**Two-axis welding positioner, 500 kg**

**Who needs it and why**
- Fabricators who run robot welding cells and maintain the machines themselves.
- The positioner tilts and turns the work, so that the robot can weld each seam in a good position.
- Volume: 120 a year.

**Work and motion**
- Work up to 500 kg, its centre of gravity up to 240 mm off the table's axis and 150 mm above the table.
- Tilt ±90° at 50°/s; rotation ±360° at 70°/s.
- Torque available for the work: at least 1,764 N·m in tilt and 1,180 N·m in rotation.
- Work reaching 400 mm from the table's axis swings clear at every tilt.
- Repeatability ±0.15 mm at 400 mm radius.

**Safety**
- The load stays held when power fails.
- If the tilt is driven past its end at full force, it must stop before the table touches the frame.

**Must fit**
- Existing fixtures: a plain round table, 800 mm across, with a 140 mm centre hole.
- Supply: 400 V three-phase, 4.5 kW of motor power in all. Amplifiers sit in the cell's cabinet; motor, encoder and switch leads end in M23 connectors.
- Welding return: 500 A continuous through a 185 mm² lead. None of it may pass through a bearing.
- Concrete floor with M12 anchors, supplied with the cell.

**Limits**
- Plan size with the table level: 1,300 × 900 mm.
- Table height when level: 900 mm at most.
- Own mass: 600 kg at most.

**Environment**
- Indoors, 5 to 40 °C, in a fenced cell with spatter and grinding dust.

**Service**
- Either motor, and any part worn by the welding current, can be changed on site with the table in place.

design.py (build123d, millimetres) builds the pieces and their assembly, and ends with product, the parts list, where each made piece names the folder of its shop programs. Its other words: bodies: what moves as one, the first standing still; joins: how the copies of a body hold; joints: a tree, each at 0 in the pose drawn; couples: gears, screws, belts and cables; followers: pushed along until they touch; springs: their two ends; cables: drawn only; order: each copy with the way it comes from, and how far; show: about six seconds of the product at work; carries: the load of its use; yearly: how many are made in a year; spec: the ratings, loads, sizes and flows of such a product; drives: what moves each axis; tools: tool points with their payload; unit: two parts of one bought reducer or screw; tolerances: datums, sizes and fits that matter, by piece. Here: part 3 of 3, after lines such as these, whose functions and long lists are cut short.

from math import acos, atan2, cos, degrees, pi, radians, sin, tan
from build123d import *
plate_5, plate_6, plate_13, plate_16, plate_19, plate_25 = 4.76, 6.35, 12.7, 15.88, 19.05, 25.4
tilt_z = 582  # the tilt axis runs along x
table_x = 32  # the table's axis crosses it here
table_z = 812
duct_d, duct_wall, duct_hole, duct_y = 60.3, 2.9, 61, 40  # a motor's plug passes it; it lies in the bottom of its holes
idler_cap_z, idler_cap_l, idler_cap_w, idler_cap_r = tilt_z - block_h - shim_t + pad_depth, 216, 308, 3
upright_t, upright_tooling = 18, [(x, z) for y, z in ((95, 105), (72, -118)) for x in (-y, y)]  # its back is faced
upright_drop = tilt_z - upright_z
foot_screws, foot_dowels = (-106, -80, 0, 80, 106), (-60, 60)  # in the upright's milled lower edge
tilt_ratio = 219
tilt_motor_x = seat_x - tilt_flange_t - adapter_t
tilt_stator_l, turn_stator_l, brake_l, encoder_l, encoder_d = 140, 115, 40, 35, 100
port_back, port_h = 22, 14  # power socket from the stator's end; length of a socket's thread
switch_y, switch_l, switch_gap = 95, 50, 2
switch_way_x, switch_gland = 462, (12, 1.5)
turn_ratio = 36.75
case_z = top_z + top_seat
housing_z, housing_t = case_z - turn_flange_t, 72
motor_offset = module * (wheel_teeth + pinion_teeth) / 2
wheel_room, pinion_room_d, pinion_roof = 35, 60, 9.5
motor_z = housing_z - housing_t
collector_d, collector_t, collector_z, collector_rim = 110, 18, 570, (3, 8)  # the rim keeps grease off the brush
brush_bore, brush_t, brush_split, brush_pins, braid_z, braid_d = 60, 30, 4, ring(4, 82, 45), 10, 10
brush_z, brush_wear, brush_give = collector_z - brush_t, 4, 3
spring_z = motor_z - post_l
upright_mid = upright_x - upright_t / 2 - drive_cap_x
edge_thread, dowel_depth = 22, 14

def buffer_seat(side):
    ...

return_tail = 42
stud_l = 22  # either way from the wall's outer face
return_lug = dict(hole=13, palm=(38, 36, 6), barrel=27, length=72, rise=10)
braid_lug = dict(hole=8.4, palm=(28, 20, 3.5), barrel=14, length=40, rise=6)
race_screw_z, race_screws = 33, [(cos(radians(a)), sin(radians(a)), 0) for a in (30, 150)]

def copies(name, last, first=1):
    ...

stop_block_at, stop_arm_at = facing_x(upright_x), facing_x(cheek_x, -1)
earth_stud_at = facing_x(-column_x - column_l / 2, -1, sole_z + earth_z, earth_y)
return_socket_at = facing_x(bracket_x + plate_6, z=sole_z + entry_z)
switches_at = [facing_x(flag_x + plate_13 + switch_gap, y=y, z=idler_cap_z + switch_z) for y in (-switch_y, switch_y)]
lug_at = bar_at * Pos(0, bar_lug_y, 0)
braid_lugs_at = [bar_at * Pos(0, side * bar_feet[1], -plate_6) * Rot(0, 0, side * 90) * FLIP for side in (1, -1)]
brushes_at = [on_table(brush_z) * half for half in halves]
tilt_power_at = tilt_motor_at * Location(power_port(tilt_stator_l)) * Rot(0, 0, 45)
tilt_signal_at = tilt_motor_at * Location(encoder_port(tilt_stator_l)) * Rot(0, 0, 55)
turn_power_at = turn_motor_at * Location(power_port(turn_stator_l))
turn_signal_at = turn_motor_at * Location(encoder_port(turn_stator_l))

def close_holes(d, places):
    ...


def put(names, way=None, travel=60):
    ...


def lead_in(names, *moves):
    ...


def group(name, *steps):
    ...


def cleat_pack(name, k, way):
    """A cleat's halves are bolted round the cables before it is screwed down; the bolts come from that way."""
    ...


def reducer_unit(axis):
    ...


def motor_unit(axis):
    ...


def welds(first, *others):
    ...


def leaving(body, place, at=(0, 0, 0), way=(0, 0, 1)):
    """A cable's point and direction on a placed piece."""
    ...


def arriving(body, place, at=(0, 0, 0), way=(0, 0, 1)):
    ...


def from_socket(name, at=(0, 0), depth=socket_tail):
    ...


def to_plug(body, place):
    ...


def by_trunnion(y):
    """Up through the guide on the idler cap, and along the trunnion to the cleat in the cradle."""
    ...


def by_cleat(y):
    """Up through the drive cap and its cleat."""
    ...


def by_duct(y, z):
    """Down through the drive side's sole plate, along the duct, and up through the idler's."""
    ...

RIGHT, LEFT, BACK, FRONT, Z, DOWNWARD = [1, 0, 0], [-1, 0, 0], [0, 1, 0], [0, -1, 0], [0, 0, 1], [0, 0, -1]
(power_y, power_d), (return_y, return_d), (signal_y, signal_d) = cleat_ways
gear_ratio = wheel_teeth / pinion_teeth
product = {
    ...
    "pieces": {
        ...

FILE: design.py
        **{name: {"bought": size} for size, names in {
            "ISO4762 M5x12": ["Return socket screw"],
            "ISO4762 M6x12": ["Connector plate screw"],
            "ISO4762 M6x16": ["Centre gear screw", "Shaft screw", "Bracket screw"],
            "ISO4762 M6x25": ["Guide screw", "Post screw"],
            "ISO4762 M6x30": ["Cleat screw"],
            "ISO4762 M6x40": ["Gusset foot screw"],
            "ISO4762 M6x50": ["Input gear screw"],
            "ISO4762 M6x65": ["Cleat bolt"],
            "ISO4762 M8x25": ["Motor screw", "Bar screw"],
            "ISO4762 M8x90": ["Housing screw"],
            "ISO4762 M10x25": ["Trunnion screw", "Upright screw"],
            "ISO4762 M10x30": ["Cheek screw"],
            "ISO4762 M10x70": ["Table case screw"],
            "ISO4762 M12x30": ["Tilt hub screw", "Cradle screw", "Lug screw"],
            "ISO4762 M20x50": ["Bearing screw"],
            "ISO10642 M6x16": ["Pinion screw"],
            "ISO7380 M5x10": ["Hand hole screw"],
            "ISO4026 M6x20": ["Flag set screw"],
            "GLAND M12": ["Switch gland"],
            "ISO7040 M6": ["Cleat nut"],
            "ISO4032 M8": ["Earth nut"],
            "ISO4032 M12": ["Lug nut"],
            "ISO4035 M12x1": ["Switch nut"],
            "ISO7089 M6": ["Cleat bolt washer"],
            "ISO7089 M20": ["Bearing washer"],
            "ISO2338 8x24": ["Upright dowel", "Cradle dowel", "Faceplate dowel"],
            "ISO2338 12x28": ["Tilt hub dowel"],
            "ORING 55x3": ["Shaft O-ring"],
            "ORING 80x3": ["Tilt hub O-ring"],
            "ORING 90x2": ["Disc O-ring"],
            "ORING 110x3": ["Motor O-ring"],
            "ORING 208x2": ["Table case O-ring"],
            "ORING 220x2": ["Tilt case O-ring"],
        }.items() for name in names},
        **{name: {"bought": size, "finish": "blackened steel"} for name, size in {
            "Hood screw": "ISO7380 M5x10", "Pan screw": "ISO7380 M5x10", "Gusset screw": "ISO4762 M6x16", "Tie screw": "ISO4762 M8x30",
            "Stop screw": "ISO4762 M12x50", "Tilt case screw": "ISO4762 M10x100", "Table hub screw": "ISO4762 M10x40", "Faceplate screw": "ISO4762 M10x30",
        }.items()},
    },
    "bodies": {
        "frame": [],
        "tilt rotor": ["Tilt motor rotor-1", "Motor key-1", "Tilt reducer input gear-1", "Input gear screw-1"],
        "cradle": [
            "Tilt reducer output-1", *copies("Tilt main bearing inner ring", 2), "Tilt hub O-ring-1", "Tilt hub-1", *copies("Tilt hub dowel", 2), *copies("Tilt hub screw", 12),
            "Drive cheek-1", "Idler cheek-1", "Cradle top-1", *copies("Cradle tie", 2), *copies("Cradle screw", 8), *copies("Cradle dowel", 5), *copies("Cheek screw", 12), *copies("Tie screw", 4),
            "Stop arm-1", *copies("Stop dowel", 4, 3), *copies("Stop screw", 5, 3), *copies("Buffer", 2),
            "Trunnion-1", *copies("Trunnion screw", 8), "Idler bearing inner ring-1", *copies("Bearing set screw", 2), "Switch flag-1", "Flag set screw-1",
            *copies("Cable cleat", 4, 3), *copies("Cleat bolt", 4, 3), *copies("Cleat nut", 4, 3), *copies("Cleat bolt washer", 4, 3), *copies("Cleat bolt washer", 8, 7),
            *copies("Cleat washer", 8, 5), *copies("Cleat screw", 8, 5),
            "Table reducer case-1", *copies("Table main bearing outer ring", 2), "Table output seal-1", "Gear housing-1", *copies("Housing screw", 2), "Gear bearing outer ring-1", "Shaft seal-1",
            "Table case O-ring-1", *copies("Table case screw", 14), *copies("Grease plug", 4, 3), "Motor O-ring-2", "Table motor stator-1", "Table brake-1", "Table encoder-1",
            *copies("Motor screw", 8, 5), "Power plug-2", "Encoder plug-2", *copies("Brush spring", 4), *copies("Guide pin", 4),
            "Brush plate-1", *copies("Post", 4), *copies("Post washer", 4), *copies("Post screw", 4),
            *copies("Bar insulator", 2), "Terminal bar-1", *copies("Braid lug", 2), *copies("Bar washer", 2), *copies("Bar screw", 2), "Return lug-1", "Lug screw-1", "Lug washer-1", "Lug nut-1",
            *copies("Side pan", 2), "Bottom pan-1", *copies("Pan screw", 18),
        ],
        **{f"brush {k}": [f"Brush half-{k}"] for k in (1, 2)},
        "table rotor": ["Table motor rotor-1", "Motor key-2", "Pinion-1", "Pinion washer-1", "Pinion screw-1"],
        "centre gear": ["Centre gear-1", *copies("Centre gear screw", 6), "Table reducer input gear-1", "Gear bearing inner ring-1"],
        "table": [
            "Table reducer output-1", *copies("Table main bearing inner ring", 2), "Disc O-ring-1", "Insulating disc-1", "Table hub-1", *copies("Insulating sleeve", 12),
            *copies("Insulating dowel", 6), "Insulating ring-1", "Clamp ring-1", "Spatter cover-1", "Cover grommet-1",
            *copies("Table hub washer", 12), *copies("Table hub screw", 12), "Table shaft-1", "Shaft O-ring-1", *copies("Shaft screw", 6),
            "Faceplate dowel-1", "Faceplate-1", *copies("Faceplate screw", 12), "Collector ring-1", "Collector set screw-1",
        ],
    },
    # The screws of both drives, the cradle, the stops and the table go in with threadlocker.
    # The tilt hub's twelve and the cheek's eight are drawn to 50 kN: friction holds 5800 and 5100 N m, and each joint's dowel shears at 2800 more.
    # The table hub's are drawn to 20 kN on conical washers, which is 36 MPa flat on the laminate; its six dowels alone shear at 3750 N m, and friction adds 2100.
    "joins": [
        # MAG fillet welds in the frame, TIG seams on the hoods
        *[weld for k in (1, 2) for weld in welds(f"Rail-{k}", *copies("End member", 2), *copies("Cross member", 2), f"Rail cap-{k}", f"Rail cap-{k + 2}", *copies("Sole plate", 2), "Deck-1")],
        *welds("Rail-1", "Foot-3", "Foot-4"), *welds("Rail-2", "Foot-1", "Foot-2"), *welds("Cable duct-1", *copies("Cross member", 2)),
        *welds("Drive column-1", "Sole plate-1", "Drive cap-1"),
        *welds("Idler column-1", "Sole plate-2", "Idler cap-1"), *welds("Socket bracket-1", "Sole plate-2"),
        *welds("Drive hood-1", "Drive hood end-1"), *welds("Idler hood-1", "Idler hood end-1", "Idler hood shield-1"),
        *[[pin, "Drive cap-1", "press"] for pin in copies("Upright dowel", 2)],
        ["Tilt hub dowel-1", "Tilt reducer output-1", "press"], ["Tilt hub dowel-2", "Tilt hub-1", "press"],
        *[[pin, "Cradle top-1", "press"] for pin in copies("Cradle dowel", 4)], ["Cradle dowel-5", "Table reducer case-1", "press"],
        *[[pin, "Upright plate-1", "press"] for pin in copies("Stop dowel", 2)],
        *[[pin, "Drive cheek-1", "press"] for pin in copies("Stop dowel", 4, 3)],
        *[[pin, "Brush plate-1", "press"] for pin in copies("Guide pin", 4)],
        ["Cover grommet-1", "Spatter cover-1", "snap"],
        ["Faceplate dowel-1", "Table hub-1", "press"],
        *[[bush, "Cable duct-1", "press"] for bush in copies("Duct bush", 2)],
        ["Gear bearing inner ring-1", "Centre gear-1", "press"],
        ["Shaft seal-1", "Gear housing-1", "press"],
    ],
    # Where two round dowels share a load, the second piece is drilled under size; before painting, the first is screwed on, and the reamer
    # goes through its finished holes into both. They are marked, and stay a pair. The upright's two holes and the cap's are held close by one bushed jig.
    "tolerances": {
        "together": [["Cradle top", "Drive cheek"], ["Cradle top", "Idler cheek"], ["Stop block", "Upright plate"], ["Stop arm", "Drive cheek"]],
        "Drive cap": close_holes(8, [(upright_mid, y, plate_19 / 2) for y in foot_dowels]),
        "Upright plate": close_holes(8, [(y, dowel_depth / 2 - upright_drop, upright_t / 2) for y in foot_dowels]),
    },
    "joints": [
        {"name": "tilt", "type": "hinge", "on": "frame", "moves": "cradle", "at": [table_x, 0, tilt_z], "axis": RIGHT, "range": [-90, 90]},
        {"name": "rotate", "type": "hinge", "on": "cradle", "moves": "table", "at": [table_x, 0, case_z], "axis": Z, "range": [-360, 360]},
        {"name": "tilt rotor", "type": "hinge", "on": "frame", "moves": "tilt rotor", "at": [tilt_motor_x, 0, tilt_z], "axis": RIGHT},
        {"name": "centre gear", "type": "hinge", "on": "cradle", "moves": "centre gear", "at": [table_x, 0, housing_z - wheel_room], "axis": Z},
        {"name": "table rotor", "type": "hinge", "on": "cradle", "moves": "table rotor", "at": [table_x - motor_offset, 0, motor_z], "axis": Z},
        # Each half of the brush has its own two springs, which press with 100 N when new and 60 N when worn.
        # To change the halves, their lugs come off and the brush plate is let down by its four screws, which are longer than the springs' preload.
        *[{"name": f"brush {k}", "type": "slide", "on": "cradle", "moves": f"brush {k}", "at": [table_x, side * brush_pins[0][1], brush_z], "axis": Z, "range": [-brush_give, brush_wear]}
          for k, side in ((1, 1), (2, -1))],
    ],
    "followers": [{"joint": f"brush {k}", "between": [f"Brush half-{k}", "Collector ring-1"], "toward": 1} for k in (1, 2)],
    "springs": [
        {"copy": f"Brush spring-{k}", "from": ["cradle", [table_x + x, y, spring_z]], "to": ["brush 1" if y > 0 else "brush 2", [table_x + x, y, brush_z]]}
        for k, (x, y) in enumerate(brush_pins, 1)
    ],
    "couples": [
        {"follows": "tilt rotor", "drive": "tilt", "ratio": tilt_ratio, "between": ["Tilt reducer input gear-1", "Tilt reducer output-1"], "unit": True},
        {"follows": "centre gear", "drive": "rotate", "ratio": turn_ratio, "between": ["Table reducer input gear-1", "Table reducer output-1"], "unit": True},
        {"follows": "table rotor", "drive": "centre gear", "ratio": -gear_ratio, "between": ["Pinion-1", "Centre gear-1"]},
    ],
    # At 88% the tilt motor gives 2756 N m, and at 86% the table motor 1210 N m: the reducers' ratings are the limits.
    # The rated work is 500 kg with its centre up to 150 above the face and 240 off the axis; with the 320 N m of table and cradle it asks 2480 N m in tilt.
    # The tilt motor runs at 1825 rpm; the table has its rated torque to 61 degrees a second, and less above.
    # The brakes hold 4818 N m in tilt and 2940 N m at the table.
    # Past its switch the tilt meets a buffer, which takes 45 J, and at 96 degrees steel, 3 degrees before the faceplate would reach a column: 44 kN at the peak torque.
    "drives": [
        {"joint": "tilt", "by": ["Tilt motor stator-1", "Tilt motor rotor-1"], "rated": 2600, "peak": 5200, "speed": 50, "brake": True},
        {"joint": "rotate", "by": ["Table motor stator-1", "Table motor rotor-1"], "rated": 1196, "peak": 2957, "speed": 70, "brake": True},
    ],
    # It stands by itself, and is anchored through its feet for work; the anchors come with the cell
    "tools": [{"on": "Faceplate-1", "at": [table_x, 0, table_z], "payload_kg": 500}],
    "carries": [{"on": ["Faceplate-1"], "newtons": 4905}],

    # The amplifiers with their 16 A breakers, the 24 V supply with its 4 A fuse and the two-channel stop relay are in the cell's cabinet.
    # A stop, or the cell's gate, takes the torque off both drives and drops both brakes.
    # 400 V three-phase, 7.5 A (16 A peak), and brake 24 V 1 A: tilt amplifier - Tilt power socket-1 - cable 4 G 2.5 + 2 x 1 - Power plug-1 - tilt motor and brake.
    # 400 V three-phase, 4.5 A (13 A peak), and brake 24 V 1 A: table amplifier - Table power socket-1 - cable 4 G 2.5 + 2 x 1 - Power plug-2 - table motor and brake.
    # 5 V 0.2 A from each amplifier: Tilt encoder socket-1 - Encoder plug-1, and Table encoder socket-1 - Encoder plug-2; the encoders need no battery, and a pair in each cable carries its motor's thermal protector.
    # 24 V 0.1 A: Switch socket-1 - both overtravel switches, which are set to open the amplifier's limit inputs at 91 degrees.
    # Protective earth: both power sockets - Earth stud-1; the cradle is earthed by the green-yellow core of its motor's cable.
    # Welding return, 500 A at full duty: faceplate - table hub - table shaft - collector ring - two brush halves - their braids - terminal bar - 185 mm2 cable - Return socket-1, insulated from all bearings.
    # The brush's 100 W leave by the braids, the shaft and the bottom pan's slots; the seal, 24 above the collector, then runs near 110 C.
    # The cradle's three cables twist 90 degrees each way over 0.6 m or more, between the foot of the idler column and the cleat on the idler cheek.
    # The cables are made up on the bench and drawn in plug first; their loops in the drive column let the connector plate come off.
    "cables": [
        {"d": power_d, "finish": "orange rubber", "through": [
            from_socket("tilt power"), ["frame", [-355, 65, 315], [0, 0.5, 1]], *by_cleat(power_y), to_plug("frame", tilt_power_at)]},
        {"d": signal_d, "finish": "green rubber", "through": [
            from_socket("tilt encoder"), ["frame", [-390, 80, 250], [0, 1, -0.7]], ["frame", [-425, 115, 260], [-0.5, 0, 1]], *by_cleat(signal_y), to_plug("frame", tilt_signal_at)]},
        {"d": power_d, "finish": "orange rubber", "through": [
            from_socket("table power"), ["frame", [-355, -15, 205], [0, 0.4, -1]], *by_duct(duct_y - 11, -8),
            ["frame", [400, 26, 235], [0.3, -0.15, 1]], *by_trunnion(power_y), ["cradle", [80, -92, motor_z + port_back - turn_stator_l - 4], LEFT], to_plug("cradle", turn_power_at)]},
        {"d": signal_d, "finish": "green rubber", "through": [
            from_socket("table encoder"), ["frame", [-335, 10, 260], [0, 0.3, -1]], *by_duct(duct_y + 2, -12),
            *by_trunnion(signal_y), ["cradle", [168, 28, 535], DOWNWARD], ["cradle", [60, -70, 455], [-1, -0.5, 0]], to_plug("cradle", turn_signal_at)]},
        {"d": return_d, "finish": "black rubber", "through": [
            leaving("frame", return_socket_at, (0, 0, -return_tail), (0, 0, -1)), ["frame", [307, 0, 268], Z],
            *by_trunnion(return_y), arriving("cradle", lug_at, (return_lug["length"], 0, return_lug["rise"]), (1, 0, 0))]},
        *[{"d": braid_d, "finish": "copper", "through": [
            leaving(f"brush {k}", brush, (0, collector_d / 2, braid_z), (0, 1, 0)), leaving("cradle", lug, (75, side * 36, braid_lug["rise"] + 3), (0, -side, 0)),
            arriving("cradle", lug, (braid_lug["length"], 0, braid_lug["rise"]), (1, 0, 0))]}
          for k, side, brush, lug in zip((1, 2), (-1, 1), brushes_at, braid_lugs_at)],
        *[{"d": 5, "finish": "grey rubber", "through": [
            from_socket("switches", (-3 * side, 0)), ["frame", [-310, 4 * side, 260], [0, 0.5, -1]], *by_duct(duct_y + 15 + 3 * side, -8),
            ["frame", [420, 60 + 15 * side, 260], [0.4, 0, 1]], ["frame", [switch_way_x, side * switch_y, idler_cap_z - 40], Z], ["frame", [switch_way_x, side * switch_y, idler_cap_z + 27], Z],
            arriving("frame", place, (0, 0, switch_l))]}
          for place, side in zip(switches_at, (-1, 1))],
        *[{"d": 4, "finish": "#9ab520 rubber", "through": [
            from_socket(name, (0, -13), 3), ["frame", [-395, -15 - side * 15, 220], DOWNWARD], arriving("frame", earth_stud_at, (side * 2, 0, -stud_l), (0, 0, -1))]}
          for name, side in (("tilt power", -1), ("table power", 1))],
    ],
    "order": [
        put("Rail-1"), put(copies("Cross member", 2), BACK), put("Cable duct-1", RIGHT, 720), put(copies("End member", 2), BACK), put("Rail-2", BACK),
        put(copies("Rail cap", 2), LEFT), put(copies("Rail cap", 4, 3), RIGHT),
        put(copies("Foot", 4), DOWNWARD),
        put(copies("Sole plate", 2), Z), put("Deck-1", Z), put("Socket bracket-1", Z),
        put(["Drive column-1", "Idler column-1"], Z, 130),
        put(["Drive cap-1", "Idler cap-1"], Z),
        *[lead_in(f"Duct bush-{k}", (way * 25, 0, 0), (0, 0, -90)) for k, way in ((1, -1), (2, 1))],

        put(copies("Upright dowel", 2), Z), put("Upright plate-1", Z, 200),
        put(copies("Upright screw", 5), DOWNWARD, 40), put(copies("Gusset", 2), Z, 300), put(copies("Gusset foot screw", 4), Z),
        group("tilt reducer", put(reducer_unit("Tilt")), put("Tilt hub dowel-1", RIGHT)),
        put("@tilt reducer", LEFT, 320), put(copies("Gusset screw", 6), RIGHT), put("Tilt case O-ring-1", LEFT, 320), put("Motor adapter-1", LEFT, 300),
        put(copies("Tilt case screw", 12), LEFT, 300), put(copies("Grease plug", 2), LEFT),
        cleat_pack("drive cleat", 1, FRONT), lead_in("@drive cleat", (0, 0, 5), (-240, 0, 0)), put(copies("Cleat washer", 4), Z), put(copies("Cleat screw", 4), Z),
        group("tilt motor", put(motor_unit("Tilt")), put("Motor key-1", BACK, 80), put("Tilt reducer input gear-1", RIGHT), put("Input gear screw-1", RIGHT), put("Motor O-ring-1", RIGHT, 100)),
        put("@tilt motor", LEFT, 330), put(copies("Motor screw", 4), LEFT, 250),
        lead_in(["Power plug-1", "Encoder plug-1"], (0, 0, -20), (-200, 0, 0)),
        put(copies("Stop dowel", 2), RIGHT), put("Stop block-1", RIGHT), put(copies("Stop screw", 2), RIGHT, 80),
        group("tilt hub", put("Tilt hub-1"), put("Tilt hub dowel-2", RIGHT)),
        put("Tilt hub O-ring-1", RIGHT), put("@tilt hub", RIGHT), put(copies("Tilt hub screw", 12), RIGHT),

        # The cradle is built on the bench with its top lying on blocks, and is hoisted with the table's drive in it.
        group("table gear",
              put([*reducer_unit("Table"), "Table reducer input gear-1"]), put("Cradle dowel-5", Z), put("Centre gear-1", DOWNWARD), put(copies("Centre gear screw", 6), DOWNWARD),
              put(["Gear bearing outer ring-1", "Gear bearing inner ring-1"], DOWNWARD), put("Table case O-ring-1", DOWNWARD),
              put("Gear housing-1", DOWNWARD), put(copies("Housing screw", 2), DOWNWARD, 110), put(copies("Grease plug", 4, 3), DOWNWARD)),
        group("table motor", put(motor_unit("Table")), put("Motor key-2", LEFT, 80), put("Pinion-1", Z), put("Pinion washer-1", Z), put("Pinion screw-1", Z), put("Motor O-ring-2", Z)),
        group("cradle", put("Cradle top-1"), put(copies("Cradle dowel", 4), DOWNWARD), put("@table gear", DOWNWARD), put(copies("Table case screw", 14), Z, 90),
              put("@table motor", DOWNWARD, 100), put(copies("Motor screw", 8, 5), DOWNWARD, 240),
              put(["Drive cheek-1", "Idler cheek-1"], DOWNWARD), put(copies("Cheek screw", 12), Z),
              put(copies("Cradle tie", 2), DOWNWARD, 90), put(copies("Tie screw", 2), LEFT), put(copies("Tie screw", 4, 3), RIGHT),
              put(copies("Stop dowel", 4, 3), LEFT), put("Stop arm-1", LEFT), put(copies("Stop screw", 5, 3), LEFT, 80),
              *[put(f"Buffer-{k}", leaving("cradle", stop_arm_at * Location(buffer_seat(side)))[2]) for k, side in ((1, -1), (2, 1))],
              put("Trunnion-1", RIGHT), put(copies("Trunnion screw", 8), RIGHT, 160)),
        lead_in("@cradle", (18, 0, 0), (0, 0, 320)), *[lead_in(copies("Cradle screw", k + 3, k), (50, 0, 0), (0, way * 200, 0)) for k, way in ((1, 1), (5, -1))],
        lead_in("Shim-1", (0, 0, 5), (220, 0, 0)), put(["Idler bearing housing-1", "Idler bearing inner ring-1"], RIGHT, 220),
        put(copies("Bearing washer", 2), Z), put(copies("Bearing screw", 2), Z, 100),
        *[put(f"Bearing set screw-{k}", (0, x, y)) for k, (x, y, _) in enumerate(race_screws, 1)],
        put("Switch flag-1", RIGHT), put("Flag set screw-1", FRONT),
        put(copies("Switch bracket", 2), Z, 200), put(copies("Bracket screw", 4), Z, 200),
        put(copies("Overtravel switch", 2), RIGHT), put(copies("Switch nut", 2), RIGHT), lead_in(copies("Switch nut", 4, 3), (-15, 0, 0), (0, 0, 200)),
        put(copies("Switch gland", 2), Z, 100),
        put("Cable guide-1", Z, 100), put("Cable guide-2", Z, 100), put(copies("Cleat washer", 12, 9), Z, 100), put(copies("Guide screw", 4), Z, 100),
        cleat_pack("cheek cleat", 3, DOWNWARD), lead_in("@cheek cleat", (-10, 0, 0), (0, 0, -200)), put(copies("Cleat washer", 8, 5), LEFT), put(copies("Cleat screw", 8, 5), LEFT),
        put("Power plug-2", FRONT, 100), lead_in("Encoder plug-2", (0, -15, 0), (0, 0, -120), (0, -200, 0)),

        # The faceplate's dowel is pressed into the hub on the bench, so that no force goes through the laminate and the reducer's bearings.
        group("table hub", put("Table hub-1"), put("Faceplate dowel-1", Z)),
        put("Disc O-ring-1", Z), put("Insulating disc-1", Z), put(copies("Insulating dowel", 6), Z), put("@table hub", Z),
        group("table shaft", put("Table shaft-1"), put("Shaft O-ring-1", DOWNWARD, 190)),
        put("@table shaft", Z, 220), put(copies("Shaft screw", 6), Z),
        put("Insulating ring-1", Z), put(copies("Insulating sleeve", 12), Z), put("Clamp ring-1", Z), put(copies("Table hub washer", 12), Z), put(copies("Table hub screw", 12), Z, 70),
        # The seal goes on after the shaft, in view, over a fitting sleeve that covers the thread.
        put("Shaft seal-1", DOWNWARD, 220), put("Collector ring-1", DOWNWARD, 220), put("Collector set screw-1", FRONT, 150),
        put(copies("Post", 4), DOWNWARD, 220), put(copies("Bar insulator", 2), DOWNWARD, 220),
        group("terminal", put("Terminal bar-1"), put("Return lug-1", Z), put("Lug screw-1", Z), put("Lug washer-1", DOWNWARD), put("Lug nut-1", DOWNWARD)),
        put("@terminal", DOWNWARD, 200),
        group("brush", put("Brush plate-1"), put(copies("Guide pin", 4), Z), put(copies("Brush spring", 4), Z), put(copies("Brush half", 2), Z)),
        put("@brush", DOWNWARD, 200), put(copies("Post washer", 4), DOWNWARD, 140), put(copies("Post screw", 4), DOWNWARD, 140),
        *[lead_in(f"Braid lug-{k}", (0, 0, -20), (0, way * 150, 0)) for k, way in ((1, 1), (2, -1))],
        put(copies("Bar washer", 2), DOWNWARD, 140), put(copies("Bar screw", 2), DOWNWARD, 140),

        put("Return socket-1", RIGHT, 120), put(copies("Return socket screw", 2), RIGHT, 80),
        put("Hand hole cover-1", BACK), put(copies("Hand hole screw", 4), BACK),
        put("Earth stud-1", LEFT), put("Earth lock washer-1", LEFT), put("Earth nut-1", LEFT),
        *[lead_in(name, (16, 0, 0), (0, 0, 80), (-80, 0, 0)) for name in ("Earth lock washer-2", "Earth nut-2")],
        group("connectors", put("Connector plate-1"), put([f"{name} socket-1" for name in ("Tilt power", "Table power", "Tilt encoder", "Table encoder", "Switch")], RIGHT), put(copies("Socket nut", 5), LEFT)),
        put("@connectors", LEFT, 100), put(copies("Connector plate screw", 4), LEFT),
        put("Side pan-1", FRONT), put("Side pan-2", BACK), put("Bottom pan-1", DOWNWARD),
        put(copies("Pan screw", 6), FRONT), put(copies("Pan screw", 12, 7), BACK), put(copies("Pan screw", 18, 13), DOWNWARD),
        # Once the faceplate is on, the idler hood lifts off with the table upright, and the drive hood slides off at any tilt.
        group("idler hood", put("Idler hood-1"), put("Idler hood end-1", RIGHT), put("Idler hood shield-1", LEFT)), put("@idler hood", Z, 300),
        put("Spatter cover-1", Z), put("Cover grommet-1", Z), put("Faceplate-1", Z), put(copies("Faceplate screw", 12), Z),
        group("drive hood", put("Drive hood-1"), put("Drive hood end-1", LEFT)), put("@drive hood", LEFT, 340),
        *[lead_in(copies("Hood screw", k + 2, k), (0, 0, 15), (0, way * 300, 0)) for k, way in ((1, -1), (4, 1), (7, -1), (10, 1))],
    ],
    "show": [
        {"move": {"tilt": 45}, "seconds": 1.2},
        {"move": {"rotate": 180}, "seconds": 2.6, "steady": True},
        {"move": {"tilt": 90, "rotate": 270}, "seconds": 1.4},
        {"move": {"tilt": -30, "rotate": 90}, "seconds": 2.6},
        {"move": {"tilt": 0, "rotate": 0}, "seconds": 1.3},
    ],
    "spec": {
        "grams": 500000,
        "volts": 400, "watts": 4500,
        "loads": [{"joint": "tilt", "newton_metres": 1764}, {"joint": "rotate", "newton_metres": 1180}],
    },
}
